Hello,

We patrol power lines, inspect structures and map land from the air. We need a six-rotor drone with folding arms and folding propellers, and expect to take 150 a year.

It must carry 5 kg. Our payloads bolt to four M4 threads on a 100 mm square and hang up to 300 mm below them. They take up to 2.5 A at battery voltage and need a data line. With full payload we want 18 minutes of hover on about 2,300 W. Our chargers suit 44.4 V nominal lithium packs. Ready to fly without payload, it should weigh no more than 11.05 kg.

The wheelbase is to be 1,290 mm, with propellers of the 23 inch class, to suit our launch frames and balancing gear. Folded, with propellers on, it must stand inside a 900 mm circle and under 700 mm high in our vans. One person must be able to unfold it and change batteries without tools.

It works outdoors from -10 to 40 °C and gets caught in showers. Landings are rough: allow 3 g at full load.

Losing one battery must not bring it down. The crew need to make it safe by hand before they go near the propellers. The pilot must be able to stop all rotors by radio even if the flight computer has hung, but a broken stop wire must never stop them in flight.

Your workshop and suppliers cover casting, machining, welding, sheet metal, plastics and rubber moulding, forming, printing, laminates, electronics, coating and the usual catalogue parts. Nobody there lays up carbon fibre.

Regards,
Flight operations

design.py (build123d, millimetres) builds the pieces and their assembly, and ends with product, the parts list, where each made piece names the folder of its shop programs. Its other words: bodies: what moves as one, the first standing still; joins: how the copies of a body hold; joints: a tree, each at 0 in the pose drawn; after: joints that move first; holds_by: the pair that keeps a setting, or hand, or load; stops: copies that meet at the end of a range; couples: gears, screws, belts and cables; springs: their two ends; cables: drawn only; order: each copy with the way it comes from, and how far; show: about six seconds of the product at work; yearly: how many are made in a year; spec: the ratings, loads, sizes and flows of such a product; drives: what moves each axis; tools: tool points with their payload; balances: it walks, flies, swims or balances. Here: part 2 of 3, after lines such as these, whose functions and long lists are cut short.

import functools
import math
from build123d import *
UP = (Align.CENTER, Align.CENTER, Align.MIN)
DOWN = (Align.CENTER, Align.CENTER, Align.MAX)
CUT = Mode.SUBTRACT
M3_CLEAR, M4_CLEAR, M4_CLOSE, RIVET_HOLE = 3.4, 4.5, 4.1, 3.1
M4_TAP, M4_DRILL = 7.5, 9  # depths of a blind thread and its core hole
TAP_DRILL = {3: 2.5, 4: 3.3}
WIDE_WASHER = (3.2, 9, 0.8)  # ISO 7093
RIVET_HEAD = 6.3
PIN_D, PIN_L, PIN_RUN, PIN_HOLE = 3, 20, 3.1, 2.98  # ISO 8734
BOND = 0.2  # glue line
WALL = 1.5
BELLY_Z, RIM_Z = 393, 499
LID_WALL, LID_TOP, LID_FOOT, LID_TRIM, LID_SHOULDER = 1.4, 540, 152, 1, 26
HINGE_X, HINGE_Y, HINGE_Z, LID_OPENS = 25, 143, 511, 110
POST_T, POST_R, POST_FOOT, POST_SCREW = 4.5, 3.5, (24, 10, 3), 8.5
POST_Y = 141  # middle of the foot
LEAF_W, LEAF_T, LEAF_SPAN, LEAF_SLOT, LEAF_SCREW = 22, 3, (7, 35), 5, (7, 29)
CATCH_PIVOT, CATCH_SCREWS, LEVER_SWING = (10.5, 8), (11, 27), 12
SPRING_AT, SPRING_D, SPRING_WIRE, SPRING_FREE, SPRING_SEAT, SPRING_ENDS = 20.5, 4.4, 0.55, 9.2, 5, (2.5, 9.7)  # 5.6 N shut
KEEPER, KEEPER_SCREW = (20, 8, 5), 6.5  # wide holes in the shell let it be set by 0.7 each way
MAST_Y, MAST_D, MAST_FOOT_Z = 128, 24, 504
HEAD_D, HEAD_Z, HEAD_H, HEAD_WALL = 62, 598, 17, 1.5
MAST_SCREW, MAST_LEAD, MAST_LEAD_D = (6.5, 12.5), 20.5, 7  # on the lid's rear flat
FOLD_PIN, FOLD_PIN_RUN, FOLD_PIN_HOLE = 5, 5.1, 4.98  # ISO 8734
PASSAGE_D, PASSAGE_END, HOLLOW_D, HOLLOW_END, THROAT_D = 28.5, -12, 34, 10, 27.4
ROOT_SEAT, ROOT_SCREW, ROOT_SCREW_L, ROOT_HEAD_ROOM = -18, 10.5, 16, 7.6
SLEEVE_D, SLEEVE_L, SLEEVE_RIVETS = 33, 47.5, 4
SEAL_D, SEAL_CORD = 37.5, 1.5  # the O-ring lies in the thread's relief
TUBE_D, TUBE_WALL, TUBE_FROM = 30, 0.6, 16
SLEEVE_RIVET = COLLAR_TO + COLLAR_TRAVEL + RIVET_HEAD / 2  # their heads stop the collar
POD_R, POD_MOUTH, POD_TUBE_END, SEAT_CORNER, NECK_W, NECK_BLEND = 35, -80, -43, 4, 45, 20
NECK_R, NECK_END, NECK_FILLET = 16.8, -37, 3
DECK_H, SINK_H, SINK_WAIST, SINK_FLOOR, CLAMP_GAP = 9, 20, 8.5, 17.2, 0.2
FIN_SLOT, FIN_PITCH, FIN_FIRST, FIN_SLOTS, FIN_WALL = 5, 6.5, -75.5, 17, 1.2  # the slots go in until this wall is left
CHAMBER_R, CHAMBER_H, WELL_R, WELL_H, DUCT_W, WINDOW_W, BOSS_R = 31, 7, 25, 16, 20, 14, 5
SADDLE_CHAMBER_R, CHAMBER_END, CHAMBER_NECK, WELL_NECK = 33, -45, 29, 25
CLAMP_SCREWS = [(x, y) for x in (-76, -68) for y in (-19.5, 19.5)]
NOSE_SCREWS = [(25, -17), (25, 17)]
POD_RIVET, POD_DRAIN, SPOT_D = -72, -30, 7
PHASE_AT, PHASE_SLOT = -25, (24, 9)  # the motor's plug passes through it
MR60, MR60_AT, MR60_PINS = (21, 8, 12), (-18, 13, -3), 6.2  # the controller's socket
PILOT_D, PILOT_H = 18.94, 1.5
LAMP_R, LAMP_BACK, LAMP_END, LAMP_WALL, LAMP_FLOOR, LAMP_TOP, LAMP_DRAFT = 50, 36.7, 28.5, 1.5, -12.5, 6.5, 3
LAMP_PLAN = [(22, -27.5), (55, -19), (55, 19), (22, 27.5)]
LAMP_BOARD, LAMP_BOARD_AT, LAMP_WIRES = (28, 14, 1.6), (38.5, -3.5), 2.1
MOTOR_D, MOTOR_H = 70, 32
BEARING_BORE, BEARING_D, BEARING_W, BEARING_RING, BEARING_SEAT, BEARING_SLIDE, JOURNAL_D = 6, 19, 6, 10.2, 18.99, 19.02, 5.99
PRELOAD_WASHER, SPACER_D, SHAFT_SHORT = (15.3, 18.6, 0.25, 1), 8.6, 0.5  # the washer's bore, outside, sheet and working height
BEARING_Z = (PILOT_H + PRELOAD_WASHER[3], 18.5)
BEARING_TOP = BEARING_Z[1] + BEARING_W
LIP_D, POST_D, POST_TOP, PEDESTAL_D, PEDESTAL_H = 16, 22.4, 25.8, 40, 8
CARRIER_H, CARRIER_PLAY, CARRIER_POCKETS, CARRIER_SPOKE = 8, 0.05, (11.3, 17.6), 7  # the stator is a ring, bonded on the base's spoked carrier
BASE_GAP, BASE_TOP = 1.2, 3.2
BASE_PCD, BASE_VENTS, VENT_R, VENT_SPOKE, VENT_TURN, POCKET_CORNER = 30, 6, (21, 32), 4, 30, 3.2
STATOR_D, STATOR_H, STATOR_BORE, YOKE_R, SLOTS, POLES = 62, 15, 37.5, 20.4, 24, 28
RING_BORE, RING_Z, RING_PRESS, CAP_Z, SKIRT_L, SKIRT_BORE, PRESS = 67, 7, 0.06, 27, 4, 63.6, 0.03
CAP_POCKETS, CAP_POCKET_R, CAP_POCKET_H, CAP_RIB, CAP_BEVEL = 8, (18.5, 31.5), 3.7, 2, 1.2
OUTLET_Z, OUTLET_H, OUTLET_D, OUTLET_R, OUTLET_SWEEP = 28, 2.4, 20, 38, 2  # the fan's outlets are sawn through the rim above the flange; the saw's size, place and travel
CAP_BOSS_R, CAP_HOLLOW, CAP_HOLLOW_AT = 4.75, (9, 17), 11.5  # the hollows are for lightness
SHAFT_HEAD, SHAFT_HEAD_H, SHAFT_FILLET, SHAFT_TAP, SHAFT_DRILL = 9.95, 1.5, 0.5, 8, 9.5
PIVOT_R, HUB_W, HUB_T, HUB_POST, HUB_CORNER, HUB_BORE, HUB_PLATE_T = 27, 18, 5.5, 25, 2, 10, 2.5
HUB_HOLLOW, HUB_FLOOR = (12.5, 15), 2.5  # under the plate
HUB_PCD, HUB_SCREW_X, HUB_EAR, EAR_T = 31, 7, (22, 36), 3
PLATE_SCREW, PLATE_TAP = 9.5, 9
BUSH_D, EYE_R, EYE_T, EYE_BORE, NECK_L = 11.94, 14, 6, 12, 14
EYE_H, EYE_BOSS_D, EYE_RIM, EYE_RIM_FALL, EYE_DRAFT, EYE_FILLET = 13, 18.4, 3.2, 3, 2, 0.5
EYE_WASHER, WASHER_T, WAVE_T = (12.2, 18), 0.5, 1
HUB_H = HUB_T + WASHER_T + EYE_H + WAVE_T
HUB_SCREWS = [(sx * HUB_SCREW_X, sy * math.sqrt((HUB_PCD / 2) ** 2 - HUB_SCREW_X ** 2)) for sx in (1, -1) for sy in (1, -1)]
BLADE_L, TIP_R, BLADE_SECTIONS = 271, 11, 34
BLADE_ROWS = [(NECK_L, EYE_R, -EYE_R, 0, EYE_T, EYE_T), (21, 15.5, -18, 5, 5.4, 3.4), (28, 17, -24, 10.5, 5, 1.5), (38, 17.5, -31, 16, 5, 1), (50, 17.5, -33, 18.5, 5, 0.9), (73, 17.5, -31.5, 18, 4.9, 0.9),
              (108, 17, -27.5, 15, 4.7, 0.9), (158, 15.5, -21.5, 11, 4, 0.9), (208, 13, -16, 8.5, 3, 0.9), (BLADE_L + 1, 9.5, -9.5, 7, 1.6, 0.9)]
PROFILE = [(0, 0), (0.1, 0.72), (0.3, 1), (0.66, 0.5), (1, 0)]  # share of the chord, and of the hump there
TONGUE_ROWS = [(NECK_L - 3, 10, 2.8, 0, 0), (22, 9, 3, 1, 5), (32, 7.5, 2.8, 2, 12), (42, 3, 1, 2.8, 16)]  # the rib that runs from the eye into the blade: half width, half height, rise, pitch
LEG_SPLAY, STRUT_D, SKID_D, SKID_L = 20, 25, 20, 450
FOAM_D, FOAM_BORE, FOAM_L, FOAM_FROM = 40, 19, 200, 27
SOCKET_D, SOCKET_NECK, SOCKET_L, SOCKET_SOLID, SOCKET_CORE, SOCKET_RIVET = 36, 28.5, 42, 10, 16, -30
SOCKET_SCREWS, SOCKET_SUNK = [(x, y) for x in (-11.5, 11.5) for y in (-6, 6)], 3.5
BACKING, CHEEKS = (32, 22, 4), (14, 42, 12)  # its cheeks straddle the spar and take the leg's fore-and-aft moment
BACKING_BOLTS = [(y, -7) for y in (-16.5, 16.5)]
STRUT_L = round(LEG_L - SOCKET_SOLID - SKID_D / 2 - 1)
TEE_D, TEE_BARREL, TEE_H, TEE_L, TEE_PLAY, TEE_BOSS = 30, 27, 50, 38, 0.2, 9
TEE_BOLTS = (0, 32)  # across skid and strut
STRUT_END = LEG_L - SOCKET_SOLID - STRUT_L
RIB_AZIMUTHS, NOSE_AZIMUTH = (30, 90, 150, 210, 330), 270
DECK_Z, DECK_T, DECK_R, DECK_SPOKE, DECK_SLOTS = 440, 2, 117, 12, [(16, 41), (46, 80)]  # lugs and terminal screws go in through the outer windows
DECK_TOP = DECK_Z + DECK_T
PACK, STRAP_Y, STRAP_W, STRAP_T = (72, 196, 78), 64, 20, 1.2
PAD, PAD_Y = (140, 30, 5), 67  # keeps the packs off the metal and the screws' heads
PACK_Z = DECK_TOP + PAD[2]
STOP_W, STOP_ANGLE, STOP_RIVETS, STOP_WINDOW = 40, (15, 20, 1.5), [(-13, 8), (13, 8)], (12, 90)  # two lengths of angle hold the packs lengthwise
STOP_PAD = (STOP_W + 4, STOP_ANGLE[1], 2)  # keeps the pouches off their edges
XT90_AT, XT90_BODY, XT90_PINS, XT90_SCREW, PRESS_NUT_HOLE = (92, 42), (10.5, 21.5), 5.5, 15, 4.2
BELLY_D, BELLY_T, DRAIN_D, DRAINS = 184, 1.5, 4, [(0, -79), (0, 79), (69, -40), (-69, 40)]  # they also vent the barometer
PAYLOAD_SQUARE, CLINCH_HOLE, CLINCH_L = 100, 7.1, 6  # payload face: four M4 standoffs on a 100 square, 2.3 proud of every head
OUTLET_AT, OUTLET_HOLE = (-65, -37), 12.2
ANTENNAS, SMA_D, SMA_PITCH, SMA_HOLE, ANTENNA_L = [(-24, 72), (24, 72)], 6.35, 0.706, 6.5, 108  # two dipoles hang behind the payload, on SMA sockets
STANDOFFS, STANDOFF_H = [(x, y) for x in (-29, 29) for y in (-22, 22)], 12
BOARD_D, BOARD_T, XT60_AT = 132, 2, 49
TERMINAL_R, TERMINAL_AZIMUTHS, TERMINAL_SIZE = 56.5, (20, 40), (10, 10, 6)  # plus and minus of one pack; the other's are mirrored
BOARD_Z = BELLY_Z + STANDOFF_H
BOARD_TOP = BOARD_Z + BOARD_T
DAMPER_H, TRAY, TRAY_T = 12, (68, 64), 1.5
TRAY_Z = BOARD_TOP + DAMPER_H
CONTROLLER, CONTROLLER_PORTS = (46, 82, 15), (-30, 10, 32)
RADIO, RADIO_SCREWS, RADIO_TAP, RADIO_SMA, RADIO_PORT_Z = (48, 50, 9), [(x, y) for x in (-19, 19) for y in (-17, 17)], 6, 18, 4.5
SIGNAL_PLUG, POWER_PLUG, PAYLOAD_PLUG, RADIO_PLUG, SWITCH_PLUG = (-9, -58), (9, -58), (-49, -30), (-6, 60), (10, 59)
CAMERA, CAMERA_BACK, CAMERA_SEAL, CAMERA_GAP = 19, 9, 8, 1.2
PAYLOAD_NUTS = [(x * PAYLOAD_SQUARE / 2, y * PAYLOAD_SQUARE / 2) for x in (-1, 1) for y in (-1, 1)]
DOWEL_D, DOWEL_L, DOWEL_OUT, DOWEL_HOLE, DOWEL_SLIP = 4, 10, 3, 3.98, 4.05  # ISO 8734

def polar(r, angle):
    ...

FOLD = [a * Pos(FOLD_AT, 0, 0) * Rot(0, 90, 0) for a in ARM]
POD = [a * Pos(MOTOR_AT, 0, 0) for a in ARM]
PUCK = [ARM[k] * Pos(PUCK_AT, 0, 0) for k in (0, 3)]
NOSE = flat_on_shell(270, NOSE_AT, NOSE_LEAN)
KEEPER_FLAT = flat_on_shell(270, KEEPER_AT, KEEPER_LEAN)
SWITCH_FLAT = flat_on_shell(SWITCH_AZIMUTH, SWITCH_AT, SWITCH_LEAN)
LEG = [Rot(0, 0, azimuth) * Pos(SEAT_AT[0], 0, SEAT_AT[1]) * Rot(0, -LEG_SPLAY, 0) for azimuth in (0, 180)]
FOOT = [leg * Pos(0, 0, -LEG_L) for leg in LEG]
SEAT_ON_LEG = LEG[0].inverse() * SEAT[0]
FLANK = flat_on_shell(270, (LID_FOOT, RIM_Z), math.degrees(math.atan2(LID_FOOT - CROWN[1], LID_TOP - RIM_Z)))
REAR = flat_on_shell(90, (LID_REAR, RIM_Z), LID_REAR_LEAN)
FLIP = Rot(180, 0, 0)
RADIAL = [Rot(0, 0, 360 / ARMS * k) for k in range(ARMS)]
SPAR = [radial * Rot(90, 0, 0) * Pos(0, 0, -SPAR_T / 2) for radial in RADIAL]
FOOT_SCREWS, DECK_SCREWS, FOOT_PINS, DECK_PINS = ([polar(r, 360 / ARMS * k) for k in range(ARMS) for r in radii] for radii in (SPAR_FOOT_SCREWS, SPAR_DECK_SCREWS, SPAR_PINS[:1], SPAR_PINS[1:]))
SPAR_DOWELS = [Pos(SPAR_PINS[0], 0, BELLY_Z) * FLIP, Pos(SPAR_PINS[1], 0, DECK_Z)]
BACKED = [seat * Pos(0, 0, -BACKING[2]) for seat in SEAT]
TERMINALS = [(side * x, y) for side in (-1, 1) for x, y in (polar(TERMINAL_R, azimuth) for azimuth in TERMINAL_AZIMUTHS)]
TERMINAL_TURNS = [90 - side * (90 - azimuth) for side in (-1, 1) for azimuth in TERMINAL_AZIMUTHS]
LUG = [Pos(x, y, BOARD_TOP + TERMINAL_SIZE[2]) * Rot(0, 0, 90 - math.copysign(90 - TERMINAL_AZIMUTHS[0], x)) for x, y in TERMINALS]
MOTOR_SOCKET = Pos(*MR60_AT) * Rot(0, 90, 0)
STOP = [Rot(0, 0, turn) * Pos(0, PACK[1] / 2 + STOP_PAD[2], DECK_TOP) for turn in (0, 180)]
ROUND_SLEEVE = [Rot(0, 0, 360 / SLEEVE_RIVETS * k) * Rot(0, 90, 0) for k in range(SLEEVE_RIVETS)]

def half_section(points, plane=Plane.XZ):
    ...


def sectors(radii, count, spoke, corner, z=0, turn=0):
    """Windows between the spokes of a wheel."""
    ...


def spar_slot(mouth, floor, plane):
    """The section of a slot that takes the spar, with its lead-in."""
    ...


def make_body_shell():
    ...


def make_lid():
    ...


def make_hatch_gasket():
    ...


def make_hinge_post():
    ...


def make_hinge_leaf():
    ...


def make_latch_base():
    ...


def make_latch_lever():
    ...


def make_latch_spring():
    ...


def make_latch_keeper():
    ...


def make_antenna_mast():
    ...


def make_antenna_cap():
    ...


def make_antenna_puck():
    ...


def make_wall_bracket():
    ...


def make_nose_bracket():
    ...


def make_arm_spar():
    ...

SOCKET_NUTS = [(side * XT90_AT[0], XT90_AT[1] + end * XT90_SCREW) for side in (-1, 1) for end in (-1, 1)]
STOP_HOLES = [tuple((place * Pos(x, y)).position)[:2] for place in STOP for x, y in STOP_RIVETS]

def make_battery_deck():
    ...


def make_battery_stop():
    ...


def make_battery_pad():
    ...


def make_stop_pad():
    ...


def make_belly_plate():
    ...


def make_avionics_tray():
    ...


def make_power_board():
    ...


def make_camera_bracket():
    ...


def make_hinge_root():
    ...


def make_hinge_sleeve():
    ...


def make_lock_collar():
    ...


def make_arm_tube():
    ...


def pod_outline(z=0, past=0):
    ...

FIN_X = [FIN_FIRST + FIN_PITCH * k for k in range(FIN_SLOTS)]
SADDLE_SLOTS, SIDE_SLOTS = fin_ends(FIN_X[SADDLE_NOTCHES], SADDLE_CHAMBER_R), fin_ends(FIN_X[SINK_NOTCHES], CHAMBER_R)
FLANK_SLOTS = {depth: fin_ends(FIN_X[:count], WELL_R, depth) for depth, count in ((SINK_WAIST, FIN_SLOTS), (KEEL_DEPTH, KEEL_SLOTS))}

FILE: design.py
def fin_slots(ends, z):
    """Slots that run in from both sides."""
    with BuildSketch(Plane.XY.offset(z)) as sketch:
        with Locations([(x, side * (y + POD_R / 2)) for x, y in ends for side in (-1, 1)]):
            SlotCenterToCenter(POD_R, FIN_SLOT, rotation=90)
    return sketch.sketch


def pod_chamber(r, z, window=False):
    with BuildSketch(Plane.XY.offset(z)) as sketch:
        Circle(r)
        with Locations(NOSE_SCREWS):
            Circle(BOSS_R, mode=CUT)
        fillet(sketch.vertices().filter_by(lambda v: abs(v.Y) > 1), 3.2)
        RectangleRounded(-CHAMBER_END, CHAMBER_NECK, POCKET_CORNER, align=(Align.MAX, Align.CENTER))
        if window:
            Rectangle(POD_R + 5, WINDOW_W, align=(Align.MIN, Align.CENTER))
    return sketch.sketch


def pod_well():
    with BuildSketch() as sketch:
        Circle(WELL_R)
        with Locations((POD_TUBE_END, 0)):
            RectangleRounded(-POD_TUBE_END, DUCT_W, 5.5, align=(Align.MIN, Align.CENTER))
        RectangleRounded(-NECK_END, WELL_NECK, 5.5, align=(Align.MAX, Align.CENTER))
    return sketch.sketch


def neck_section():
    with BuildSketch(Plane.YZ.offset(POD_MOUTH)) as sketch:
        Circle(NECK_R)
        Rectangle(NECK_W - 6, 2 * DECK_H)
        fillet(sketch.vertices().filter_by(lambda v: v.Y > 1 and abs(v.X) < NECK_R), NECK_FILLET)
        Rectangle(60, 30, align=(Align.CENTER, Align.MAX), mode=CUT)
    return sketch.sketch


def tube_seat():
    with BuildPart() as seat:
        with BuildSketch(Plane.YZ.offset(POD_MOUTH)):
            Circle(TUBE_D / 2)
        extrude(amount=POD_TUBE_END + SEAT_CORNER - POD_MOUTH)
        fillet(seat.edges().sort_by(Axis.X)[-1], SEAT_CORNER)
    return seat.part


BASE_SCREWS = [polar(BASE_PCD / 2, 45 + 90 * k) for k in range(4)]


def make_pod_saddle():
    with BuildPart() as saddle:
        extrude(pod_outline(), amount=DECK_H)
        extrude(neck_section(), amount=NECK_END - POD_MOUTH, dir=(1, 0, 0))
        extrude(fin_slots(SADDLE_SLOTS, 0), amount=NECK_R, mode=CUT)
        with Locations((0, 0, DECK_H)):
            Cylinder(PILOT_D / 2, PILOT_H, align=UP)
        extrude(pod_chamber(SADDLE_CHAMBER_R, 0), amount=CHAMBER_H, mode=CUT)
        add(tube_seat(), mode=CUT)
        with BuildSketch(Plane.YZ.offset(POD_MOUTH)):
            Rectangle(2 * NECK_W, 2 * CLAMP_GAP)
        extrude(amount=POD_TUBE_END - POD_MOUTH, mode=CUT)
        with BuildSketch():
            Circle(LIP_D / 2)
            with Locations(CLAMP_SCREWS):
                Circle(M3_CLEAR / 2)
            with Locations(NOSE_SCREWS):
                Circle(1.5)
            with Locations(BASE_SCREWS):
                Circle(M4_CLEAR / 2)
            with Locations((PHASE_AT, 0)):
                SlotOverall(*PHASE_SLOT, rotation=90)
        extrude(amount=NECK_R, mode=CUT)
    return saddle.part


def make_pod_sink():
    with BuildPart() as sink:
        extrude(pod_outline(0, 20), amount=-SINK_WAIST)
        extrude(pod_outline(-SINK_WAIST, 20), amount=SINK_H - SINK_WAIST, dir=(0, 0, -1), taper=45)
        split(bisect_by=Plane.YZ.offset(POD_MOUTH), keep=Keep.TOP)
        extrude(fin_slots(SIDE_SLOTS, 0), amount=-SINK_H, mode=CUT)
        for depth, ends in FLANK_SLOTS.items():
            extrude(fin_slots(ends, -depth), amount=-SINK_H, mode=CUT)
        with Locations([(x, 0, -SINK_FLOOR) for x in FIN_X]):
            Box(FIN_SLOT, 2 * POD_R, 5, align=DOWN, mode=CUT)
        extrude(pod_chamber(CHAMBER_R, 0, window=True), amount=-CHAMBER_H, mode=CUT)
        extrude(pod_well(), amount=-WELL_H, mode=CUT)
        add(tube_seat(), mode=CUT)
        with Locations(CLAMP_SCREWS):
            Cylinder(1.5, SINK_H, align=DOWN, mode=CUT)
        with Locations(NOSE_SCREWS):
            Cylinder(M3_CLEAR / 2, SINK_H, align=DOWN, mode=CUT)
        with Locations((POD_RIVET, 0, 0), (POD_DRAIN, 0, 0)):
            Cylinder(RIVET_HOLE / 2, SINK_H, align=DOWN, mode=CUT)
        with Locations([(x, y, -SINK_WAIST) for x, y in NOSE_SCREWS], (POD_RIVET, 0, -SINK_FLOOR)):
            Cylinder(SPOT_D / 2, SINK_H, align=DOWN, mode=CUT)
    return sink.part


def lamp_outline(z, inset=0):
    with BuildSketch(Plane.XY.offset(z)) as sketch:
        Polygon(*LAMP_PLAN, align=None)
        Circle(LAMP_R, mode=Mode.INTERSECT)
        fillet(sketch.vertices().filter_by(lambda v: v.X > POD_R), 5)
        if inset:
            offset(amount=-inset)
    return sketch.sketch


def make_lamp_holder():
    under, gap = LAMP_FLOOR - LAMP_WALL, 0.15
    with BuildPart() as holder:
        extrude(lamp_outline(under), amount=LAMP_TOP + 1 - under)
        Cylinder(LAMP_BACK - 0.1, 60, mode=Mode.INTERSECT)
        extrude(lamp_outline(under), amount=LAMP_WALL)
        with Locations((POD_R - 3, 0, LAMP_FLOOR)):
            Box(LAMP_BOARD_AT[0] - POD_R + 3, LAMP_BOARD[0] - 6, 16, align=(Align.MIN, Align.CENTER, Align.MIN))
        extrude(half_section([(30, under), (42, under), (42, -SINK_H + 2.5), (47, -SINK_H + 2.5), (47, -SINK_H + 1), (30, -SINK_H + 1)]), amount=13, both=True)
        Cylinder(POD_R + gap, 60, mode=CUT)
        with BuildSketch(Plane.XY.offset(gap - CHAMBER_H)):  # spigot and flange, caught in the pod's window
            Circle(CHAMBER_R - gap)
            Rectangle(POD_R + 1, WINDOW_W - 2 * gap, align=(Align.MIN, Align.CENTER))
            Circle(CHAMBER_R - gap - LAMP_WALL, mode=CUT)
            Rectangle(LAMP_R, WINDOW_W + 3, align=(Align.MIN, Align.CENTER), mode=Mode.INTERSECT)
        extrude(amount=CHAMBER_H - 2 * gap)
        with Locations((POD_R, 0, LAMP_BOARD_AT[1])):
            Box(16, 9, 4, mode=CUT)
    return holder.part


@functools.cache
def lens_skin(inset=0):
    with BuildPart() as skin:
        extrude(lamp_outline(LAMP_FLOOR, inset), amount=LAMP_TOP - LAMP_FLOOR - inset, taper=LAMP_DRAFT)
        fillet(skin.edges().group_by(Axis.Z)[-1], 2.5 - inset)
    return skin.part


def make_lamp_lens():
    with BuildPart() as lens:
        add(lens_skin())
        add(lens_skin(LAMP_WALL), mode=CUT)
        with Locations((0, 0, LAMP_FLOOR)):
            Cone(LAMP_BACK, LAMP_BACK + 0.4, 20, align=UP, mode=CUT)
        split(bisect_by=Plane((LAMP_END, 0, LAMP_FLOOR), z_dir=(1, 0, -0.02)), keep=Keep.TOP)
    return lens.part


def make_lamp_board():
    with BuildPart() as board:
        Box(*LAMP_BOARD, align=UP)
    return board.part


# ---------------------------------------------------------------- motor and propeller

CARRIER_R, CARRIER_TOP, SKIRT_R, SKIRT_Z = (STATOR_BORE - CARRIER_PLAY) / 2, PEDESTAL_H + CARRIER_H, (RING_BORE + RING_PRESS) / 2, CAP_Z - SKIRT_L
BASE_SECTION = [(PEDESTAL_D / 2, 0), (PEDESTAL_D / 2, BASE_GAP), (MOTOR_D / 2, BASE_GAP, 0.3), (MOTOR_D / 2, BASE_TOP, 0.5), (PEDESTAL_D / 2, BASE_TOP), (PEDESTAL_D / 2, PEDESTAL_H, 0.3),
                (CARRIER_R, PEDESTAL_H), (CARRIER_R, CARRIER_TOP, 0.5), (POST_D / 2, CARRIER_TOP), (POST_D / 2, POST_TOP, 0.5), (LIP_D / 2, POST_TOP), (LIP_D / 2, BEARING_TOP),
                (BEARING_SEAT / 2, BEARING_TOP), (BEARING_SEAT / 2, BEARING_Z[1]), (BEARING_SLIDE / 2, BEARING_Z[1] - 1), (BEARING_SLIDE / 2, 0, 0.4)]
SPACER_L = BEARING_Z[1] - BEARING_Z[0] - BEARING_W
SPACER_SECTION = [(SPACER_D / 2, 0, 0.2), (SPACER_D / 2, SPACER_L, 0.2), (BEARING_BORE / 2 + 0.05, SPACER_L), (BEARING_BORE / 2 + 0.05, 0)]
CAP_SECTION = [(BEARING_BORE / 2, BEARING_TOP), (CAP_BOSS_R, BEARING_TOP), (CAP_BOSS_R, CAP_Z), (SKIRT_BORE / 2, CAP_Z), (SKIRT_BORE / 2, SKIRT_Z), (SKIRT_R, SKIRT_Z, 0.3), (SKIRT_R, CAP_Z),
               (MOTOR_D / 2, CAP_Z, 0.2), (MOTOR_D / 2, MOTOR_H - CAP_BEVEL), (MOTOR_D / 2 - 3, MOTOR_H), (BEARING_BORE / 2, MOTOR_H, 0.5)]
RING_SECTION = [(MOTOR_D / 2, RING_Z), (MOTOR_D / 2, CAP_Z, 0.3), (RING_BORE / 2, CAP_Z, 0.3), (RING_BORE / 2, RING_Z)]
SHAFT_SEAT, SHAFT_FOOT = BEARING_BORE + PRESS, BEARING_Z[0] + SHAFT_SHORT  # the end washer bears on the inner ring, never on the shaft
SHAFT_SECTION = [(1.5, SHAFT_FOOT), (JOURNAL_D / 2, SHAFT_FOOT, 0.3), (JOURNAL_D / 2, BEARING_TOP), (SHAFT_SEAT / 2, BEARING_TOP + 0.5), (SHAFT_SEAT / 2, MOTOR_H), (SHAFT_HEAD / 2, MOTOR_H),
                 (SHAFT_HEAD / 2, MOTOR_H + SHAFT_HEAD_H, 0.4), (0, MOTOR_H + SHAFT_HEAD_H), (0, SHAFT_FOOT + SHAFT_DRILL), (1.25, SHAFT_FOOT + SHAFT_DRILL),
                 (1.25, SHAFT_FOOT + SHAFT_TAP), (1.5, SHAFT_FOOT + SHAFT_TAP)]


def carrier_pockets():
    """Between the spokes that take the fixing screws."""
    return sectors(CARRIER_POCKETS, len(BASE_SCREWS), CARRIER_SPOKE, 2.7, turn=45)


def make_motor_base():
    with BuildPart() as base:
        revolve(half_section(BASE_SECTION), axis=Axis.Z)
        extrude(sectors(VENT_R, BASE_VENTS, VENT_SPOKE, POCKET_CORNER, turn=VENT_TURN), amount=BASE_TOP, mode=CUT)
        with Locations(BASE_SCREWS):
            Cylinder(2, PEDESTAL_H, align=UP, mode=CUT)
            Cylinder(TAP_DRILL[4] / 2, CARRIER_TOP, align=UP, mode=CUT)
        extrude(carrier_pockets(), amount=CARRIER_TOP, mode=CUT)
    return base.part


def make_bearing_spacer():
    with BuildPart() as spacer:
        revolve(half_section(SPACER_SECTION), axis=Axis.Z)
    return spacer.part


def fan_channels():
    """The pockets between the cap's ribs."""
    return sectors(CAP_POCKET_R, CAP_POCKETS, CAP_RIB, POCKET_CORNER, CAP_Z)


def cap_hollows():
    with BuildSketch(Plane.XY.offset(CAP_Z)) as sketch:
        with PolarLocations(CAP_HOLLOW_AT, 2):
            RectangleRounded(*CAP_HOLLOW, POCKET_CORNER)
    return sketch.sketch


def make_rotor_cap():
    with BuildPart() as cap:
        revolve(half_section(CAP_SECTION), axis=Axis.Z)
        for pockets in (fan_channels(), cap_hollows()):
            extrude(pockets, amount=CAP_POCKET_H, mode=CUT)
        with BuildSketch(Plane.XY.offset(OUTLET_Z)):
            with PolarLocations(OUTLET_R, CAP_POCKETS, start_angle=180 / CAP_POCKETS):
                SlotCenterToCenter(OUTLET_SWEEP, OUTLET_D, rotation=90)
        extrude(amount=OUTLET_H, mode=CUT)
        with Locations(HUB_SCREWS):
            Cylinder(1.5, MOTOR_H, align=UP, mode=CUT)
    return cap.part


def make_rotor_ring():
    with BuildPart() as ring:
        revolve(half_section(RING_SECTION), axis=Axis.Z)
    return ring.part


def make_motor_shaft():
    with BuildPart() as shaft:
        revolve(half_section(SHAFT_SECTION), axis=Axis.Z)
        fillet(shaft.edges().filter_by_position(Axis.Z, MOTOR_H - 0.1, MOTOR_H + 0.1).filter_by(GeomType.CIRCLE).sort_by(SortBy.RADIUS)[0], SHAFT_FILLET)
    return shaft.part


def hub_outline():
    with BuildSketch() as plan:
        SlotCenterToCenter(2 * PIVOT_R, HUB_W)
        RectangleRounded(*HUB_EAR, 4)
        fillet(plan.vertices().filter_by(lambda v: abs(abs(v.X) - HUB_EAR[0] / 2) + abs(abs(v.Y) - HUB_W / 2) < 0.1), POCKET_CORNER)
    return plan.sketch


def hub_hollow():
    with BuildSketch(Plane.XY.offset(HUB_FLOOR)) as sketch:
        RectangleRounded(*HUB_HOLLOW, POCKET_CORNER)
    return sketch.sketch


def make_propeller_hub():
    with BuildPart() as hub:
        extrude(hub_outline(), amount=EAR_T)
        with BuildSketch():
            SlotCenterToCenter(2 * PIVOT_R, HUB_W)
        extrude(amount=HUB_T)
        with BuildSketch():
            RectangleRounded(HUB_POST, HUB_W, HUB_CORNER)
        extrude(amount=HUB_H)
        extrude(hub_hollow(), amount=HUB_H, mode=CUT)
        with BuildSketch():
            Circle(HUB_BORE / 2)
            with Locations(HUB_SCREWS):
                Circle(M3_CLEAR / 2)
            with GridLocations(2 * PIVOT_R, 0, 2, 1):
                Circle(2)
            with GridLocations(2 * PLATE_SCREW, 0, 2, 1):
                Circle(TAP_DRILL[3] / 2)
        extrude(amount=HUB_H, mode=CUT)
        with Locations((-PLATE_SCREW, 0, HUB_H), (PLATE_SCREW, 0, HUB_H)):
            Cylinder(1.5, PLATE_TAP, align=DOWN, mode=CUT)
    return hub.part


def make_hub_plate():
    with BuildPart() as plate:
        with BuildSketch():
            SlotCenterToCenter(2 * PIVOT_R, HUB_W)
            Circle(4, mode=CUT)
            with GridLocations(2 * PIVOT_R, 0, 2, 1):
                Circle(M4_CLOSE / 2, mode=CUT)
            with GridLocations(2 * PLATE_SCREW, 0, 2, 1):
                Circle(M3_CLEAR / 2, mode=CUT)
        extrude(amount=HUB_PLATE_T)
    return plate.part


BUSH_L = HUB_H - HUB_T
BUSH_SECTION = [(BUSH_D / 2, 0, 0.2), (BUSH_D / 2, BUSH_L, 0.2), (M4_CLOSE / 2, BUSH_L), (M4_CLOSE / 2, 0)]


def make_blade_bush():
    with BuildPart() as bush:
        revolve(half_section(BUSH_SECTION), axis=Axis.Z)
    return bush.part


def aerofoil(along, lead, trail, pitch, thick, edge):
    """A flat-bottomed section with blunt edges."""
    slope, hump = math.tan(math.radians(pitch)), thick - edge
    stations = [(lead + (trail - lead) * share, rise) for share, rise in PROFILE]
    upper, lower = ([Vector(along, y, y * slope + side * edge / 2 + part * hump * rise) for y, rise in stations] for side, part in ((1, 0.9), (-1, -0.1)))
    shares = [share for share, _ in PROFILE]
    return Face(Wire([Edge.make_spline(upper, parameters=shares), Edge.make_line(upper[-1], lower[-1]), Edge.make_spline(lower, parameters=shares), Edge.make_line(lower[0], upper[0])]))


def blade_row(along):
    """The blade's sizes at any distance from the pivot, on curves that pass through the rows and never overshoot them."""
    rates = [[(v - u) / (b[0] - a[0]) for u, v in zip(a, b)] for a, b in zip(BLADE_ROWS, BLADE_ROWS[1:])]
    slopes = [rates[0], *([2 * p * q / (p + q) if p * q > 0 else 0 for p, q in zip(a, b)] for a, b in zip(rates, rates[1:])), rates[-1]]
    k = max(sum(row[0] < along for row in BLADE_ROWS[:-1]) - 1, 0)
    h = BLADE_ROWS[k + 1][0] - BLADE_ROWS[k][0]
    t = (along - BLADE_ROWS[k][0]) / h
    return [(1 + 2 * t) * (1 - t) ** 2 * a + t * (1 - t) ** 2 * h * p + t * t * (3 - 2 * t) * b + t * t * (t - 1) * h * q for a, b, p, q in zip(BLADE_ROWS[k], BLADE_ROWS[k + 1], slopes[k], slopes[k + 1])]


BLADE_STATIONS = [blade_row(NECK_L + (BLADE_ROWS[-1][0] - NECK_L) * k / (BLADE_SECTIONS - 1)) for k in range(BLADE_SECTIONS)]


def eye_plan(r, length, z=0):
    with BuildSketch(Plane.XY.offset(z)) as sketch:
        Circle(r)
        Rectangle(length, 2 * r, align=(Align.MIN, Align.CENTER))
    return sketch.sketch


def blade_eye():
    """The rim goes round the loaded side like a strap, and runs out along the neck."""
    web, face = EYE_T / 2, EYE_H / 2
    with BuildPart() as eye:
        with BuildSketch(Plane.XY.offset(web)):
            add(eye_plan(EYE_R, NECK_L))
            add(eye_plan(EYE_R - EYE_RIM, NECK_L), mode=CUT)
        extrude(amount=face - web, taper=EYE_DRAFT)
        extrude(half_section([(EYE_RIM_FALL, face), (NECK_L - 1, web), (NECK_L, web), (NECK_L, face)]), amount=EYE_R, both=True, mode=CUT)
        extrude(eye_plan(EYE_R, NECK_L), amount=web)
        with BuildSketch(Plane.XY.offset(web)):
            Circle(EYE_BOSS_D / 2)
        extrude(amount=face - web, taper=EYE_DRAFT)
        fillet(eye.edges(Select.LAST).filter_by(GeomType.CIRCLE).sort_by(Axis.Z)[0], EYE_FILLET)
        mirror(about=Plane.XY)
    return eye.part


@functools.cache
def blade_moulding():
    """The blade before its eye is bored."""
    with BuildPart() as blade:
        loft([aerofoil(*row) for row in BLADE_STATIONS])
        with BuildSketch():
            with Locations((BLADE_L - TIP_R, 0)):
                Rectangle(2 * TIP_R, 4 * TIP_R, align=(Align.MIN, Align.CENTER))
                Circle(TIP_R, mode=CUT)
        extrude(amount=EYE_T, both=True, mode=CUT)
        add(blade_eye())
        for along, wide, high, rise, pitch in TONGUE_ROWS:
            with BuildSketch(Plane.YZ.offset(along)):
                with Locations((0, rise)):
                    Ellipse(wide, high, rotation=pitch)
        loft()
    return blade.part


def make_blade_ccw():
    with BuildPart() as blade:
        add(blade_moulding())
        Cylinder(EYE_BORE / 2, EYE_H, mode=CUT)
    return blade.part


def make_blade_cw():
    with BuildPart() as blade:
        add(make_blade_ccw())
        mirror(about=Plane.XZ, mode=Mode.REPLACE)
    return blade.part


# ---------------------------------------------------------------- legs

SOCKET_SECTION = [(SOCKET_CORE / 2, 11), (SOCKET_D / 2, 11), (SOCKET_D / 2, 1 - SOCKET_SOLID), (SOCKET_NECK / 2, -SOCKET_SOLID - 5), (SOCKET_NECK / 2, -SOCKET_L, 0.6),
                  ((STRUT_D + BOND) / 2, -SOCKET_L, 0.5), ((STRUT_D + BOND) / 2, -SOCKET_SOLID), (SOCKET_CORE / 2, -SOCKET_SOLID)]


def make_leg_socket():
    with BuildPart() as socket:
        revolve(half_section(SOCKET_SECTION), axis=Axis.Z)
        split(bisect_by=Plane(SEAT_ON_LEG), keep=Keep.TOP)
        with Locations([SEAT_ON_LEG * Pos(x, y, 0) for x, y in SOCKET_SCREWS]):
            Cylinder(2, M4_TAP, align=UP, mode=CUT)
            Cylinder(TAP_DRILL[4] / 2, M4_DRILL, align=UP, mode=CUT)
        with Locations((0, STRUT_D / 2, SOCKET_RIVET)):
            Cylinder(RIVET_HOLE / 2, 8, rotation=(90, 0, 0), mode=CUT)
    return socket.part


def backing_plan():
    with BuildSketch() as sketch:
        RectangleRounded(*BACKING[:2], 4)
        RectangleRounded(*CHEEKS[:2], 1)
        fillet(sketch.vertices().filter_by(lambda v: abs(abs(v.X) - CHEEKS[0] / 2) + abs(abs(v.Y) - BACKING[1] / 2) < 0.1), POCKET_CORNER)
    return sketch.sketch


def make_leg_backing():
    with BuildPart() as fork:
        extrude(backing_plan(), amount=BACKING[2])
        with BuildSketch():
            RectangleRounded(*CHEEKS[:2], 1)
        extrude(amount=-CHEEKS[2])
        extrude(spar_slot(-CHEEKS[2], 0, Plane.XZ), amount=CHEEKS[1], both=True, mode=CUT)
        with Locations(SOCKET_SCREWS):
            Cylinder(M4_CLEAR / 2, BACKING[2], align=UP, mode=CUT)
        with Locations([(0, y, z) for y, z in BACKING_BOLTS]):
            Cylinder(M4_CLOSE / 2, CHEEKS[0], rotation=(0, 90, 0), mode=CUT)
    return fork.part


def make_leg_strut():
    with BuildPart() as strut:
        Cylinder(STRUT_D / 2, STRUT_L, align=DOWN)
        Cylinder(STRUT_D / 2 - TUBE_WALL, STRUT_L, align=DOWN, mode=CUT)
        with Locations((0, 0, TEE_BOLTS[1] - STRUT_END - STRUT_L)):
            Cylinder(M3_CLEAR / 2, 2 * STRUT_D, rotation=(0, 90, 0), mode=CUT)
        with Locations((0, STRUT_D / 2, SOCKET_RIVET + SOCKET_SOLID)):
            Cylinder(RIVET_HOLE / 2, 6, rotation=(90, 0, 0), mode=CUT)
    return strut.part


def make_skid():
    with BuildPart() as skid:
        Cylinder(SKID_D / 2, SKID_L)
        Cylinder(SKID_D / 2 - TUBE_WALL, SKID_L, mode=CUT)
        Cylinder(M3_CLEAR / 2, 2 * SKID_D, rotation=(0, 90, 0), mode=CUT)
    return skid.part


def make_skid_sleeve():
    with BuildPart() as sleeve:
        Cylinder(FOAM_D / 2, FOAM_L, align=UP)
        Cylinder(FOAM_BORE / 2, FOAM_L, align=UP, mode=CUT)
    return sleeve.part


def make_skid_tee():
    with BuildPart() as tee:
        Cylinder(TEE_BARREL / 2, TEE_L, rotation=(90, 0, 0))
        with Locations((0, 0, 4)):
            Cone(TEE_BARREL / 2 - 2, TEE_D / 2, 4, align=UP)
        with Locations((0, 0, 8)):
            Cylinder(TEE_D / 2, TEE_H - 8, align=UP)
        with Locations([(0, 0, z) for z in TEE_BOLTS]):
            Cylinder(TEE_BOSS / 2, TEE_D + TEE_PLAY, rotation=(0, 90, 0))
            Cylinder(M3_CLEAR / 2, 2 * TEE_D, rotation=(0, 90, 0), mode=CUT)
        Cylinder((SKID_D + TEE_PLAY) / 2, TEE_L, rotation=(90, 0, 0), mode=CUT)
        with Locations((0, 0, STRUT_END)):
            Cylinder((STRUT_D + TEE_PLAY) / 2, TEE_H, align=UP, mode=CUT)
    return tee.part


# ---------------------------------------------------------------- bought pieces

def make_button_screw(d, length):
    head, high, key = {2: (4, 1.6, 1.3), 3: (5.7, 1.65, 2), 4: (7.6, 2.2, 2.5), 5: (9.5, 2.75, 3)}[d]
    with BuildPart() as screw:
        with BuildSketch(Plane.XZ):
            with BuildLine():
                Polyline((0.7 * key, high), (0, high), (0, -length), (0.38 * d, -length), (d / 2, 0.12 * d - length), (d / 2, 0), (head / 2, 0), (head / 2, 0.15 * high))
                RadiusArc((head / 2, 0.15 * high), (0.7 * key, high), -0.6 * head)
            make_face()
        revolve(axis=Axis.Z)
        with BuildSketch(Plane.XY.offset(high)):
            RegularPolygon(key / 2, 6, major_radius=False)
        extrude(amount=-0.6 * high, mode=CUT)
    return screw.part


def make_cap_screw(length):
    """ISO 4762, M4."""
    with BuildPart() as screw:
        revolve(half_section([(0, -length), (2, -length, 0.48), (2, 0), (3.5, 0), (3.5, 4, 0.4), (0, 4)]), axis=Axis.Z)
        with BuildSketch(Plane.XY.offset(4)):
            RegularPolygon(1.5, 6, major_radius=False)
        extrude(amount=-2.2, mode=CUT)
    return screw.part


def make_tapping_screw():
    with BuildPart() as screw:
        revolve(half_section([(0, -9.5), (0.3, -9.5), (1.45, -7.2), (1.45, 0), (2.75, 0), (2.75, 1.4), (1.8, 2.4), (0, 2.4)]), axis=Axis.Z)
    return screw.part


def make_nut(d, flats, high, collar=0):
    with BuildPart() as nut:
        with BuildSketch():
            RegularPolygon(flats / 2, 6, major_radius=False)
        extrude(amount=high)
        if collar:
            Cylinder(flats / 2 - 0.2, high + collar, align=UP)
        Cylinder(d / 2, high + collar, align=UP, mode=CUT)
    return nut.part


def make_ring(bore, outside, high):
    with BuildPart() as ring:
        Cylinder(outside / 2, high, align=UP)
        Cylinder(bore / 2, high, align=UP, mode=CUT)
    return ring.part


def make_clinch_nut(d, hole, body, high):
    shank = (hole + PRESS) / 2
    with BuildPart() as nut:
        revolve(half_section([(d / 2, -0.9), (shank, -0.9), (shank, 0), (body / 2, 0), (body / 2, high), (d / 2, high)]), axis=Axis.Z)
    return nut.part


def make_dowel(d, length=PIN_L):
    with BuildPart() as pin:
        Cylinder(d / 2, length, align=UP)
        chamfer(pin.edges().filter_by(GeomType.CIRCLE), 0.3)
    return pin.part


def make_wave_washer(bore, outside, sheet, high):
    """Three waves, at the working height."""
    turns, wave = [math.radians(10 * k) for k in range(36)], (high - sheet) / 2
    edges = [Edge.make_spline([(d / 2 * math.cos(a), d / 2 * math.sin(a), wave + wave * math.cos(3 * a)) for a in turns], periodic=True) for d in (bore, outside)]
    with BuildPart() as washer:
        extrude(Face.make_surface_from_curves(*edges), amount=sheet, dir=(0, 0, 1))
    return washer.part


def make_blind_rivet(grip):
    with BuildPart() as rivet:
        revolve(half_section([(0, 0.4), (1, 0.4), (1, 1.3), (2, 1.05), (RIVET_HEAD / 2, 0.45), (RIVET_HEAD / 2, 0), (1.5, 0), (1.5, -grip), (2.15, -grip - 0.7),
                              (2.15, -grip - 1.6), (1.4, -grip - 3.5), (0, -grip - 3.5)]), axis=Axis.Z)
    return rivet.part


def make_o_ring(bore):
    with BuildPart() as ring:
        Torus((bore + SEAL_CORD) / 2, SEAL_CORD / 2)
    return ring.part


@functools.cache
def make_stator_core():
    with BuildPart() as core:
        with BuildSketch():
            Circle(STATOR_D / 2)
            Circle(STATOR_D / 2 - 1.5, mode=CUT)
            with PolarLocations(STATOR_D / 2 - 1, SLOTS, start_angle=180 / SLOTS):
                Rectangle(4, 1.8, mode=CUT)
            with PolarLocations(24.5, SLOTS):
                Rectangle(11, 2.6)
            Circle(YOKE_R)
            Circle(STATOR_BORE / 2, mode=CUT)
        extrude(amount=STATOR_H)
    return core.part


def make_stator_winding():
    with BuildPart() as winding:
        with BuildSketch(*[Plane.YZ.rotated((0, 0, 360 / SLOTS * k)).offset(YOKE_R + 0.1) for k in range(SLOTS)]):
            with Locations((0, STATOR_H / 2)):
                RectangleRounded(5, STATOR_H + 5, 2)
                Rectangle(2.6, STATOR_H, mode=CUT)
        extrude(amount=8.5)
        with Locations((0, 0, -3)):
            add(make_ring(46, 54, 1.5))
    return winding.part


def make_magnet_set():
    with BuildPart() as magnets:
        with BuildSketch():
            Circle(RING_BORE / 2 - 0.05)
            Circle(STATOR_D / 2 + 0.5, mode=CUT)
            with PolarLocations(STATOR_D / 2 + 1.5, POLES):
                Rectangle(4, 1.3, mode=CUT)
        extrude(amount=STATOR_H)
        with Locations((0, 0, RING_Z - PEDESTAL_H)):
            add(make_ring(STATOR_D + 2, RING_BORE - 0.1, PEDESTAL_H - RING_Z))  # the cage that spaces them
    return magnets.part

def make_speed_controller():
    with BuildPart() as unit:
        Cylinder(WELL_R - 1, 9, align=UP)
        with Locations((-14, -6, 0)):
            Box(12, 16, 14, align=UP)
        with Locations((3, -4, 10), (3, -14.2, 10)):
            Cylinder(5, 20, rotation=(0, 90, 0))
        with Locations((19, 0, 0)):
            Box(6, 12, 13, align=UP)
        with Locations(Pos(0, 0, WELL_H) * MOTOR_SOCKET):
            add(make_xt_socket(*MR60))
    return unit.part


def make_module(size, corner=3):
    with BuildPart() as module:
        with BuildSketch():
            RectangleRounded(size[0], size[1], corner)
        extrude(amount=size[2])
        chamfer(module.edges().group_by(Axis.Z)[-1], min(corner / 3, 1))
    return module.part


def make_flight_controller():
    with BuildPart() as unit:
        add(make_module(CONTROLLER))
        with Locations([(x, -CONTROLLER[1] / 2, 9) for x in (SIGNAL_PLUG[0], POWER_PLUG[0])], (0, CONTROLLER[1] / 2, 9)):
            Box(15, 3, 4.5)
        with Locations([(x * CONTROLLER[0] / 2, y, 9) for x in (-1, 1) for y in CONTROLLER_PORTS]):
            Box(3, 10, 4.5)
    return unit.part


def make_radio():
    with BuildPart() as unit:
        add(make_module(RADIO))
        with Locations([(x, RADIO[1] / 2, RADIO_PORT_Z) for x in (-RADIO_SMA, RADIO_SMA)]):
            Cylinder(2.5, 6, rotation=(90, 0, 0))
        with Locations([(x, RADIO[1] / 2, RADIO_PORT_Z) for x in (RADIO_PLUG[0], -RADIO_PLUG[0])]):
            Box(9, 3, 4.5)
        with Locations(RADIO_SCREWS):
            Cylinder(1.5, RADIO_TAP, align=UP, mode=CUT)
    return unit.part


def make_antenna_socket():
    with BuildPart() as socket:
        with BuildSketch():
            RegularPolygon(4, 6, major_radius=False)
        extrude(amount=2)
        Box(6, 6, 7.5, align=UP)
        with Locations((0, -4, RADIO_PORT_Z)):
            Cylinder(1.8, 8, rotation=(90, 0, 0))
        Cylinder(SMA_D / 2, 10, align=DOWN)
    return socket.part


def make_radio_antenna():
    with BuildPart() as antenna:
        revolve(half_section([(SMA_D / 2, 0), (4.5, 0, 0.4), (4.5, -9), (4.9, -10), (4.9, -30), (3.8, -ANTENNA_L, 1.5), (0, -ANTENNA_L), (0, -5), (SMA_D / 2, -5)]), axis=Axis.Z)
    return antenna.part


def make_satellite_receiver():
    with BuildPart() as unit:
        Cylinder(26, 1.6, align=UP)
        Box(36, 36, 7.5, align=UP)
        Box(12, 8, 3, align=DOWN)
    return unit.part


def make_camera():
    with BuildPart() as camera:
        Cylinder(6, CAMERA_BACK, align=DOWN)
        with Locations((0, 0, -CAMERA_BACK)):
            Box(CAMERA, CAMERA, 12, align=DOWN)
        with Locations([(x, 0, -CAMERA_BACK - 6) for x in (-CAMERA / 2, CAMERA / 2)]):
            Cylinder(1, 9, rotation=(0, 90, 0), mode=CUT)
    return camera.part


def keyed_body(wide, thick, z):
    """The outline of an XT plug: two corners are cut, so that it goes in one way."""
    w, t, c = wide / 2, thick / 2, thick / 3
    return half_section([(-t, -w, 1), (t, -w, 1), (t, w, c), (-t, w, c)], Plane.XY.offset(z))


def make_xt_socket(wide, thick, length, flange=False):
    with BuildPart() as socket:
        extrude(keyed_body(wide, thick, 0), amount=length)
        extrude(keyed_body(wide - 2, thick - 2, length - 8), amount=8, mode=CUT)
        if flange:
            with BuildSketch(Plane.XY.offset(8)):
                SlotOverall(2 * XT90_SCREW + 9, thick + 2, rotation=90)
                with Locations((0, -XT90_SCREW), (0, XT90_SCREW)):
                    Circle(1.6, mode=CUT)
            extrude(amount=2.5)
    return socket.part


def make_xt_plug(wide, thick, length):
    with BuildPart() as plug:
        extrude(keyed_body(wide, thick, 0), amount=length)
        extrude(keyed_body(wide - 2 + PRESS, thick - 2 + PRESS, -7.5), amount=7.5)
    return plug.part


def make_power_terminal():
    with BuildPart() as terminal:
        Box(*TERMINAL_SIZE, align=UP)
        Cylinder(2.5, TERMINAL_SIZE[2], align=UP, mode=CUT)
    return terminal.part


def make_cable_lug():
    with BuildPart() as lug:
        with BuildSketch():
            Circle(5)
            Rectangle(11, 7, align=(Align.MIN, Align.CENTER))
            Circle(2.65, mode=CUT)
        extrude(amount=1.6)
        with Locations((14, 0, 3.5)):
            Cylinder(3.5, 10, rotation=(0, 90, 0))
    return lug.part


def make_damper():
    with BuildPart() as damper:
        revolve(half_section([(0, -6), (1.5, -6), (1.5, 0), (4, 0), (4, 2), (3.2, DAMPER_H / 2), (4, DAMPER_H - 2), (4, DAMPER_H), (1.5, DAMPER_H), (1.5, DAMPER_H - 5), (0, DAMPER_H - 5)]), axis=Axis.Z)
    return damper.part


def make_payload_socket():
    with BuildPart() as socket:
        revolve(half_section([(0, -1), (4.5, -1), (4.5, -8), (6, -8), (6, -2), (7.5, -2), (7.5, 0), (6, 0), (6, 9), (4.5, 9), (4.5, 13), (0, 13)]), axis=Axis.Z)
    return socket.part


def make_push_switch():
    with BuildPart() as switch:
        revolve(half_section([(0, -19), (5, -19), (5, -10), (6, -10), (6, 0), (7, 0), (7, 1.5, 0.6), (4.5, 1.5), (4.5, 1), (0, 1)]), axis=Axis.Z)
        with Locations([(x, 0, -19) for x in (-3, 0, 3)]):
            Box(0.5, 2, 5, align=DOWN)
    return switch.part


def make_battery_pack():
    with BuildPart() as pack:
        Box(*PACK, align=UP)
        fillet(pack.edges(), 4)
    return pack.part


def make_battery_strap():
    high = PACK_Z + PACK[2] - DECK_Z
    with BuildPart() as strap:
        with BuildSketch(Plane.XZ):
            with Locations((0, high / 2)):
                RectangleRounded(2 * PACK[0] + 2 * STRAP_T + 0.2, high + 2 * STRAP_T, 1.5)
                RectangleRounded(2 * PACK[0] + 0.2, high, 0.3, mode=CUT)
        extrude(amount=STRAP_W / 2, both=True)
    return strap.part


def make_skid_plug():
    bore = (SKID_D + PRESS) / 2 - TUBE_WALL
    with BuildPart() as plug:
        revolve(half_section([(0, 0), (bore - 2.4, 0), (bore - 2.4, -11), (bore, -11, 0.8), (bore, 0), (SKID_D / 2, 0), (SKID_D / 2, 3, 1), (0, 3)]), axis=Axis.Z)
    return plug.part


# ---------------------------------------------------------------- assembly

if __name__ == "__main__":
    m3x6, m3x8, m3x10, m3x12, m3x16, m3x35 = (make_button_screw(3, length) for length in (6, 8, 10, 12, 16, 35))
    m4x8, m4x10, m4x20, m4x22 = (make_button_screw(4, length) for length in (8, 10, 20, 22))
    root_screw, spar_dowel = make_cap_screw(ROOT_SCREW_L), make_dowel(DOWEL_D, DOWEL_L)
    m5x8, m2x6, tapping, washer = make_button_screw(5, 8), make_button_screw(2, 6), make_tapping_screw(), make_ring(*WIDE_WASHER)
    lock_nut, backing_nut, dowel, fold_pin = make_nut(3, 5.5, 2.4, 1.6), make_nut(4, 7, 3.2, 1.8), make_dowel(PIN_D), make_dowel(FOLD_PIN)
    rivet, stop_rivet = make_blind_rivet(SINK_FLOOR - TUBE_D / 2 + TUBE_WALL), make_blind_rivet(DECK_T + STOP_ANGLE[2])
    spar, wall_bracket, post, leaf, puck = make_arm_spar(), make_wall_bracket(), make_hinge_post(), make_hinge_leaf(), make_antenna_puck()
    root, sleeve, collar, tube, seal = make_hinge_root(), make_hinge_sleeve(), make_lock_collar(), make_arm_tube(), make_o_ring(SEAL_D)
    saddle, sink, holder, lens, lamp, esc = make_pod_saddle(), make_pod_sink(), make_lamp_holder(), make_lamp_lens(), make_lamp_board(), make_speed_controller()
    base, spacer, core, winding, magnets = make_motor_base(), make_bearing_spacer(), make_stator_core(), make_stator_winding(), make_magnet_set()
    cap, ring, shaft, hub, hub_plate, bush = make_rotor_cap(), make_rotor_ring(), make_motor_shaft(), make_propeller_hub(), make_hub_plate(), make_blade_bush()
    inner, outer = make_ring(BEARING_BORE, BEARING_RING, BEARING_W), make_ring(BEARING_RING + 0.4, BEARING_D, BEARING_W)
    cw, ccw, slip, wave = make_blade_cw(), make_blade_ccw(), make_ring(*EYE_WASHER, WASHER_T), make_wave_washer(*EYE_WASHER, 0.2, WAVE_T)
    socket, backing, strut, skid, foam, tee, plug = make_leg_socket(), make_leg_backing(), make_leg_strut(), make_skid(), make_skid_sleeve(), make_skid_tee(), make_skid_plug()
    standoff, damper, clinch, pack, strap = make_nut(3, 5.5, STANDOFF_H), make_damper(), make_ring(4, CLINCH_HOLE, CLINCH_L), make_battery_pack(), make_battery_strap()
    xt60, xt60_plug, xt90, xt90_plug = make_xt_socket(15.5, 8.2, 18), make_xt_plug(15.5, 8.2, 8), make_xt_socket(*XT90_BODY[::-1], 21, True), make_xt_plug(*XT90_BODY[::-1], 12)
    terminal, lug, press_nut = make_power_terminal(), make_cable_lug(), make_clinch_nut(3, PRESS_NUT_HOLE, 6.3, 1.5)
    cone_washer, pad, preload, mr60_plug = make_ring(5.3, 11, 1.2), make_battery_pad(), make_wave_washer(*PRELOAD_WASHER), make_xt_plug(*MR60[:2], 7)
    sma, sma_nut, antenna, stop, stop_pad = make_antenna_socket(), make_nut(SMA_D, 8, 2), make_radio_antenna(), make_battery_stop(), make_stop_pad()

    STAND = Rot(90, 0, 0)
    ACROSS = Rot(0, 90, 0)
    SIDES = (-1, 1)
    XT60 = [radial * Pos(XT60_AT - 1.5, 0, BOARD_TOP + 4.1) * ACROSS for radial in RADIAL]
    XT90 = [Pos(side * XT90_AT[0], XT90_AT[1], DECK_TOP - 8) for side in SIDES]
    BACKING_BOLT = [place * Pos(0, y, z) * ACROSS for place in BACKED for y, z in BACKING_BOLTS]
    ON_CHEEK = Pos(0, 0, CHEEKS[0] / 2)
    POST_SCREWS = [Pos(side * HINGE_X + dx, POST_Y, RIM_Z) for side in SIDES for dx in (-POST_SCREW, POST_SCREW)]
    LEAF_SCREWS = [REAR * Pos(side * HINGE_X + dx, LEAF_SCREW[1], 0) for side in SIDES for dx in (-LEAF_SCREW[0], LEAF_SCREW[0])]
    ON_WASHER = Pos(0, 0, WIDE_WASHER[2])
    UNDER_POSTS, UNDER_LEAVES = [place * Pos(0, 0, -WALL) * FLIP for place in POST_SCREWS], [place * Pos(0, 0, -LID_WALL) * FLIP for place in LEAF_SCREWS]
    UNDER_KEEPER = [KEEPER_FLAT * Pos(side * KEEPER_SCREW, 0, -WALL) * FLIP for side in SIDES]
    UNDER_LATCH = [FLANK * Pos(0, y, -LID_WALL - 0.06) * FLIP for y in CATCH_SCREWS]
    CROSS_BOLTS = [foot * Pos(0, 0, z) * ACROSS for foot in FOOT for z in TEE_BOLTS]
    TEE_SEAT = Pos(0, 0, (TEE_D + TEE_PLAY) / 2)
    SKID_ENDS = [foot * Rot(turn, 0, 0) for foot in FOOT for turn in (90, -90)]
    EYE = NOSE * Pos(0, 0, -WALL - BOND / 2)
    LENS = NOSE * Pos(0, 0, -WALL - CAMERA_GAP)
    RIVETS = [*[fold * Pos(0, 0, SLEEVE_RIVET) * place * Pos(0, 0, SLEEVE_D / 2) for fold in FOLD for place in ROUND_SLEEVE],
              *[pod * Pos(POD_RIVET, 0, -SINK_FLOOR) * FLIP for pod in POD], *[leg * Pos(0, SOCKET_NECK / 2, SOCKET_RIVET) * Rot(-90, 0, 0) for leg in LEG]]

    assembly = Compound(children=[
        make_body_shell(),  # Body shell-1
        *[Rot(0, 0, azimuth) * STAND * wall_bracket for azimuth in RIB_AZIMUTHS],  # Wall bracket
        Rot(0, 0, NOSE_AZIMUTH) * STAND * make_nose_bracket(),  # Nose bracket-1
        *[place * spar for place in SPAR],  # Arm spar
        *[radial * place * Pos(0, 0, DOWEL_OUT - DOWEL_L) * spar_dowel for radial in RADIAL for place in SPAR_DOWELS],  # Spar dowel
        Pos(0, 0, DECK_Z) * make_battery_deck(),  # Battery deck-1
        *[Pos(x, y, DECK_TOP) * m4x8 for x, y in DECK_SCREWS],  # Deck screw
        *[place * stop for place in STOP],  # Battery stop
        *[place * Pos(0, 0, STOP_PAD[1] / 2 + STOP_ANGLE[2]) * Rot(90, 0, 0) * stop_pad for place in STOP],  # Stop pad
        *[Pos(x, y, DECK_TOP + STOP_ANGLE[2]) * stop_rivet for x, y in STOP_HOLES],  # Stop rivet
        Pos(0, 0, BELLY_Z - BELLY_T) * make_belly_plate(),  # Belly plate-1
        *[Pos(x, y, BELLY_Z) * FLIP * clinch for x, y in PAYLOAD_NUTS],  # Payload nut
        *[Pos(x, y, BELLY_Z - BELLY_T) * FLIP * m3x6 for x, y in STANDOFFS],  # Belly screw
        *[Pos(x, y, BELLY_Z - BELLY_T) * FLIP * m4x8 for x, y in FOOT_SCREWS],  # Spar screw
        Pos(*OUTLET_AT, BELLY_Z - BELLY_T) * make_payload_socket(),  # Payload socket-1
        Pos(*OUTLET_AT, BELLY_Z) * make_nut(12, 14, 2.5),  # Payload socket nut-1
        *[Pos(x, y, BELLY_Z) * sma for x, y in ANTENNAS],  # Antenna socket
        *[Pos(x, y, BELLY_Z - BELLY_T) * FLIP * sma_nut for x, y in ANTENNAS],  # Antenna nut
        *[Pos(x, y, BELLY_Z - 5) * antenna for x, y in ANTENNAS],  # Radio antenna
        *[Pos(x, y, BELLY_Z) * standoff for x, y in STANDOFFS],  # Standoff
        Pos(0, 0, BOARD_Z) * make_power_board(),  # Power board-1
        *[place * xt60 for place in XT60],  # Arm socket
        *[place * Pos(0, 0, 18) * xt60_plug for place in XT60],  # Arm plug
        *[Pos(x, y, BOARD_TOP) * Rot(0, 0, turn) * terminal for (x, y), turn in zip(TERMINALS, TERMINAL_TURNS)],  # Power terminal
        *[place * lug for place in LUG],  # Cable lug
        *[place * Pos(0, 0, 1.6) * cone_washer for place in LUG],  # Terminal washer
        *[place * Pos(0, 0, 2.8) * m5x8 for place in LUG],  # Terminal screw
        *[Pos(x, y, BOARD_TOP) * damper for x, y in STANDOFFS],  # Damper
        Pos(0, 0, TRAY_Z) * make_avionics_tray(),  # Avionics tray-1
        *[Pos(x, y, TRAY_Z + TRAY_T) * m3x6 for x, y in STANDOFFS],  # Tray screw
        Pos(0, 0, TRAY_Z + TRAY_T) * make_flight_controller(),  # Flight controller-1
        Pos(0, 0, BELLY_Z) * make_radio(),  # Radio-1
        *[Pos(x, y, BELLY_Z - BELLY_T) * FLIP * m3x6 for x, y in RADIO_SCREWS],  # Radio screw
        EYE * make_camera_bracket(),  # Camera bracket-1
        LENS * make_camera(),  # Camera-1
        LENS * Pos(0, 0, CAMERA_GAP / 2) * make_o_ring(CAMERA_SEAL),  # Camera seal-1
        *[LENS * Pos(0, 0, -CAMERA_BACK - 6) * Rot(0, side * 90, 0) * Pos(0, 0, CAMERA / 2 + 2.1) * m2x6 for side in SIDES],  # Camera screw
        *[place * xt90 for place in XT90],  # Battery socket
        *[place * Pos(0, 0, 21) * xt90_plug for place in XT90],  # Battery plug
        *[Pos(x, y, DECK_Z) * FLIP * press_nut for x, y in SOCKET_NUTS],  # Socket nut
        *[place * Pos(0, side * XT90_SCREW, 10.5) * m3x8 for place in XT90 for side in SIDES],  # Socket screw
        SWITCH_FLAT * make_push_switch(),  # Arming switch-1
        SWITCH_FLAT * Pos(0, 0, -WALL) * FLIP * make_nut(12, 14, 2),  # Switch nut-1
        *[Pos(0, side * PAD_Y, DECK_TOP) * pad for side in SIDES],  # Battery pad
        *[Pos(side * (PACK[0] / 2 + 0.05), 0, PACK_Z) * pack for side in SIDES],  # Battery pack
        *[Pos(0, side * STRAP_Y, DECK_Z) * strap for side in SIDES],  # Battery strap
        *[place * puck for place in PUCK],  # Antenna puck
        Pos(0, 0, RIM_Z) * make_hatch_gasket(),  # Hatch gasket-1
        *[Pos(side * HINGE_X, POST_Y, RIM_Z) * post for side in SIDES],  # Hinge post
        *[place * Pos(0, 0, POST_FOOT[2]) * m3x12 for place in POST_SCREWS],  # Post screw
        *[place * washer for place in UNDER_POSTS],  # Post washer
        *[place * ON_WASHER * lock_nut for place in UNDER_POSTS],  # Post nut
        KEEPER_FLAT * make_latch_keeper(),  # Latch keeper-1
        *[place * washer for place in UNDER_KEEPER],  # Keeper washer
        *[place * ON_WASHER * m3x6 for place in UNDER_KEEPER],  # Keeper screw
        make_lid(),  # Lid-1
        *[REAR * Pos(-side * HINGE_X, 0, 0) * leaf for side in SIDES],  # Hinge leaf
        *[place * Pos(0, 0, LEAF_T) * m3x10 for place in LEAF_SCREWS],  # Leaf screw
        *[place * washer for place in UNDER_LEAVES],  # Leaf washer
        *[place * ON_WASHER * lock_nut for place in UNDER_LEAVES],  # Leaf nut
        *[Pos(side * HINGE_X - PIN_L / 2, HINGE_Y, HINGE_Z) * ACROSS * dowel for side in SIDES],  # Lid pin
        FLANK * make_latch_base(),  # Latch base-1
        *[place * washer for place in UNDER_LATCH],  # Latch washer
        *[place * ON_WASHER * m3x6 for place in UNDER_LATCH],  # Latch screw
        FLANK * make_latch_lever(),  # Latch lever-1
        FLANK * Pos(-PIN_L / 2, *CATCH_PIVOT) * ACROSS * dowel,  # Latch pin-1
        FLANK * Pos(0, SPRING_AT, SPRING_ENDS[0]) * make_latch_spring(),  # Latch spring-1
        Pos(0, MAST_Y, MAST_FOOT_Z) * make_antenna_mast(),  # Antenna mast-1
        *[REAR * Pos(side * MAST_SCREW[0], MAST_SCREW[1], -LID_WALL) * FLIP * tapping for side in SIDES],  # Mast screw
        Pos(0, MAST_Y, HEAD_Z + 1) * make_satellite_receiver(),  # Satellite receiver-1
        Pos(0, MAST_Y, HEAD_Z) * make_antenna_cap(),  # Antenna cap-1
        *[leg * socket for leg in LEG],  # Leg socket
        *[place * backing for place in BACKED],  # Leg backing
        *[place * ON_CHEEK * m4x20 for place in BACKING_BOLT],  # Backing screw
        *[place * FLIP * ON_CHEEK * backing_nut for place in BACKING_BOLT],  # Backing nut
        *[place * Pos(x, y, 0) * FLIP * m4x10 for place in BACKED for x, y in SOCKET_SCREWS],  # Leg screw
        *[leg * Pos(0, 0, -SOCKET_SOLID) * strut for leg in LEG],  # Leg strut
        *[foot * tee for foot in FOOT],  # Skid tee
        *[place * TEE_SEAT * m3x35 for place in CROSS_BOLTS],  # Tee bolt
        *[place * FLIP * TEE_SEAT * lock_nut for place in CROSS_BOLTS],  # Tee nut
        *[foot * STAND * skid for foot in FOOT],  # Skid
        *[place * Pos(0, 0, FOAM_FROM) * foam for place in SKID_ENDS],  # Skid sleeve
        *[place * Pos(0, 0, SKID_L / 2) * plug for place in SKID_ENDS],  # Skid plug
        *[fold * root for fold in FOLD],  # Hinge root
        *[fold * Pos(side * ROOT_SCREW, 0, PASSAGE_END) * root_screw for fold in FOLD for side in SIDES],  # Root screw
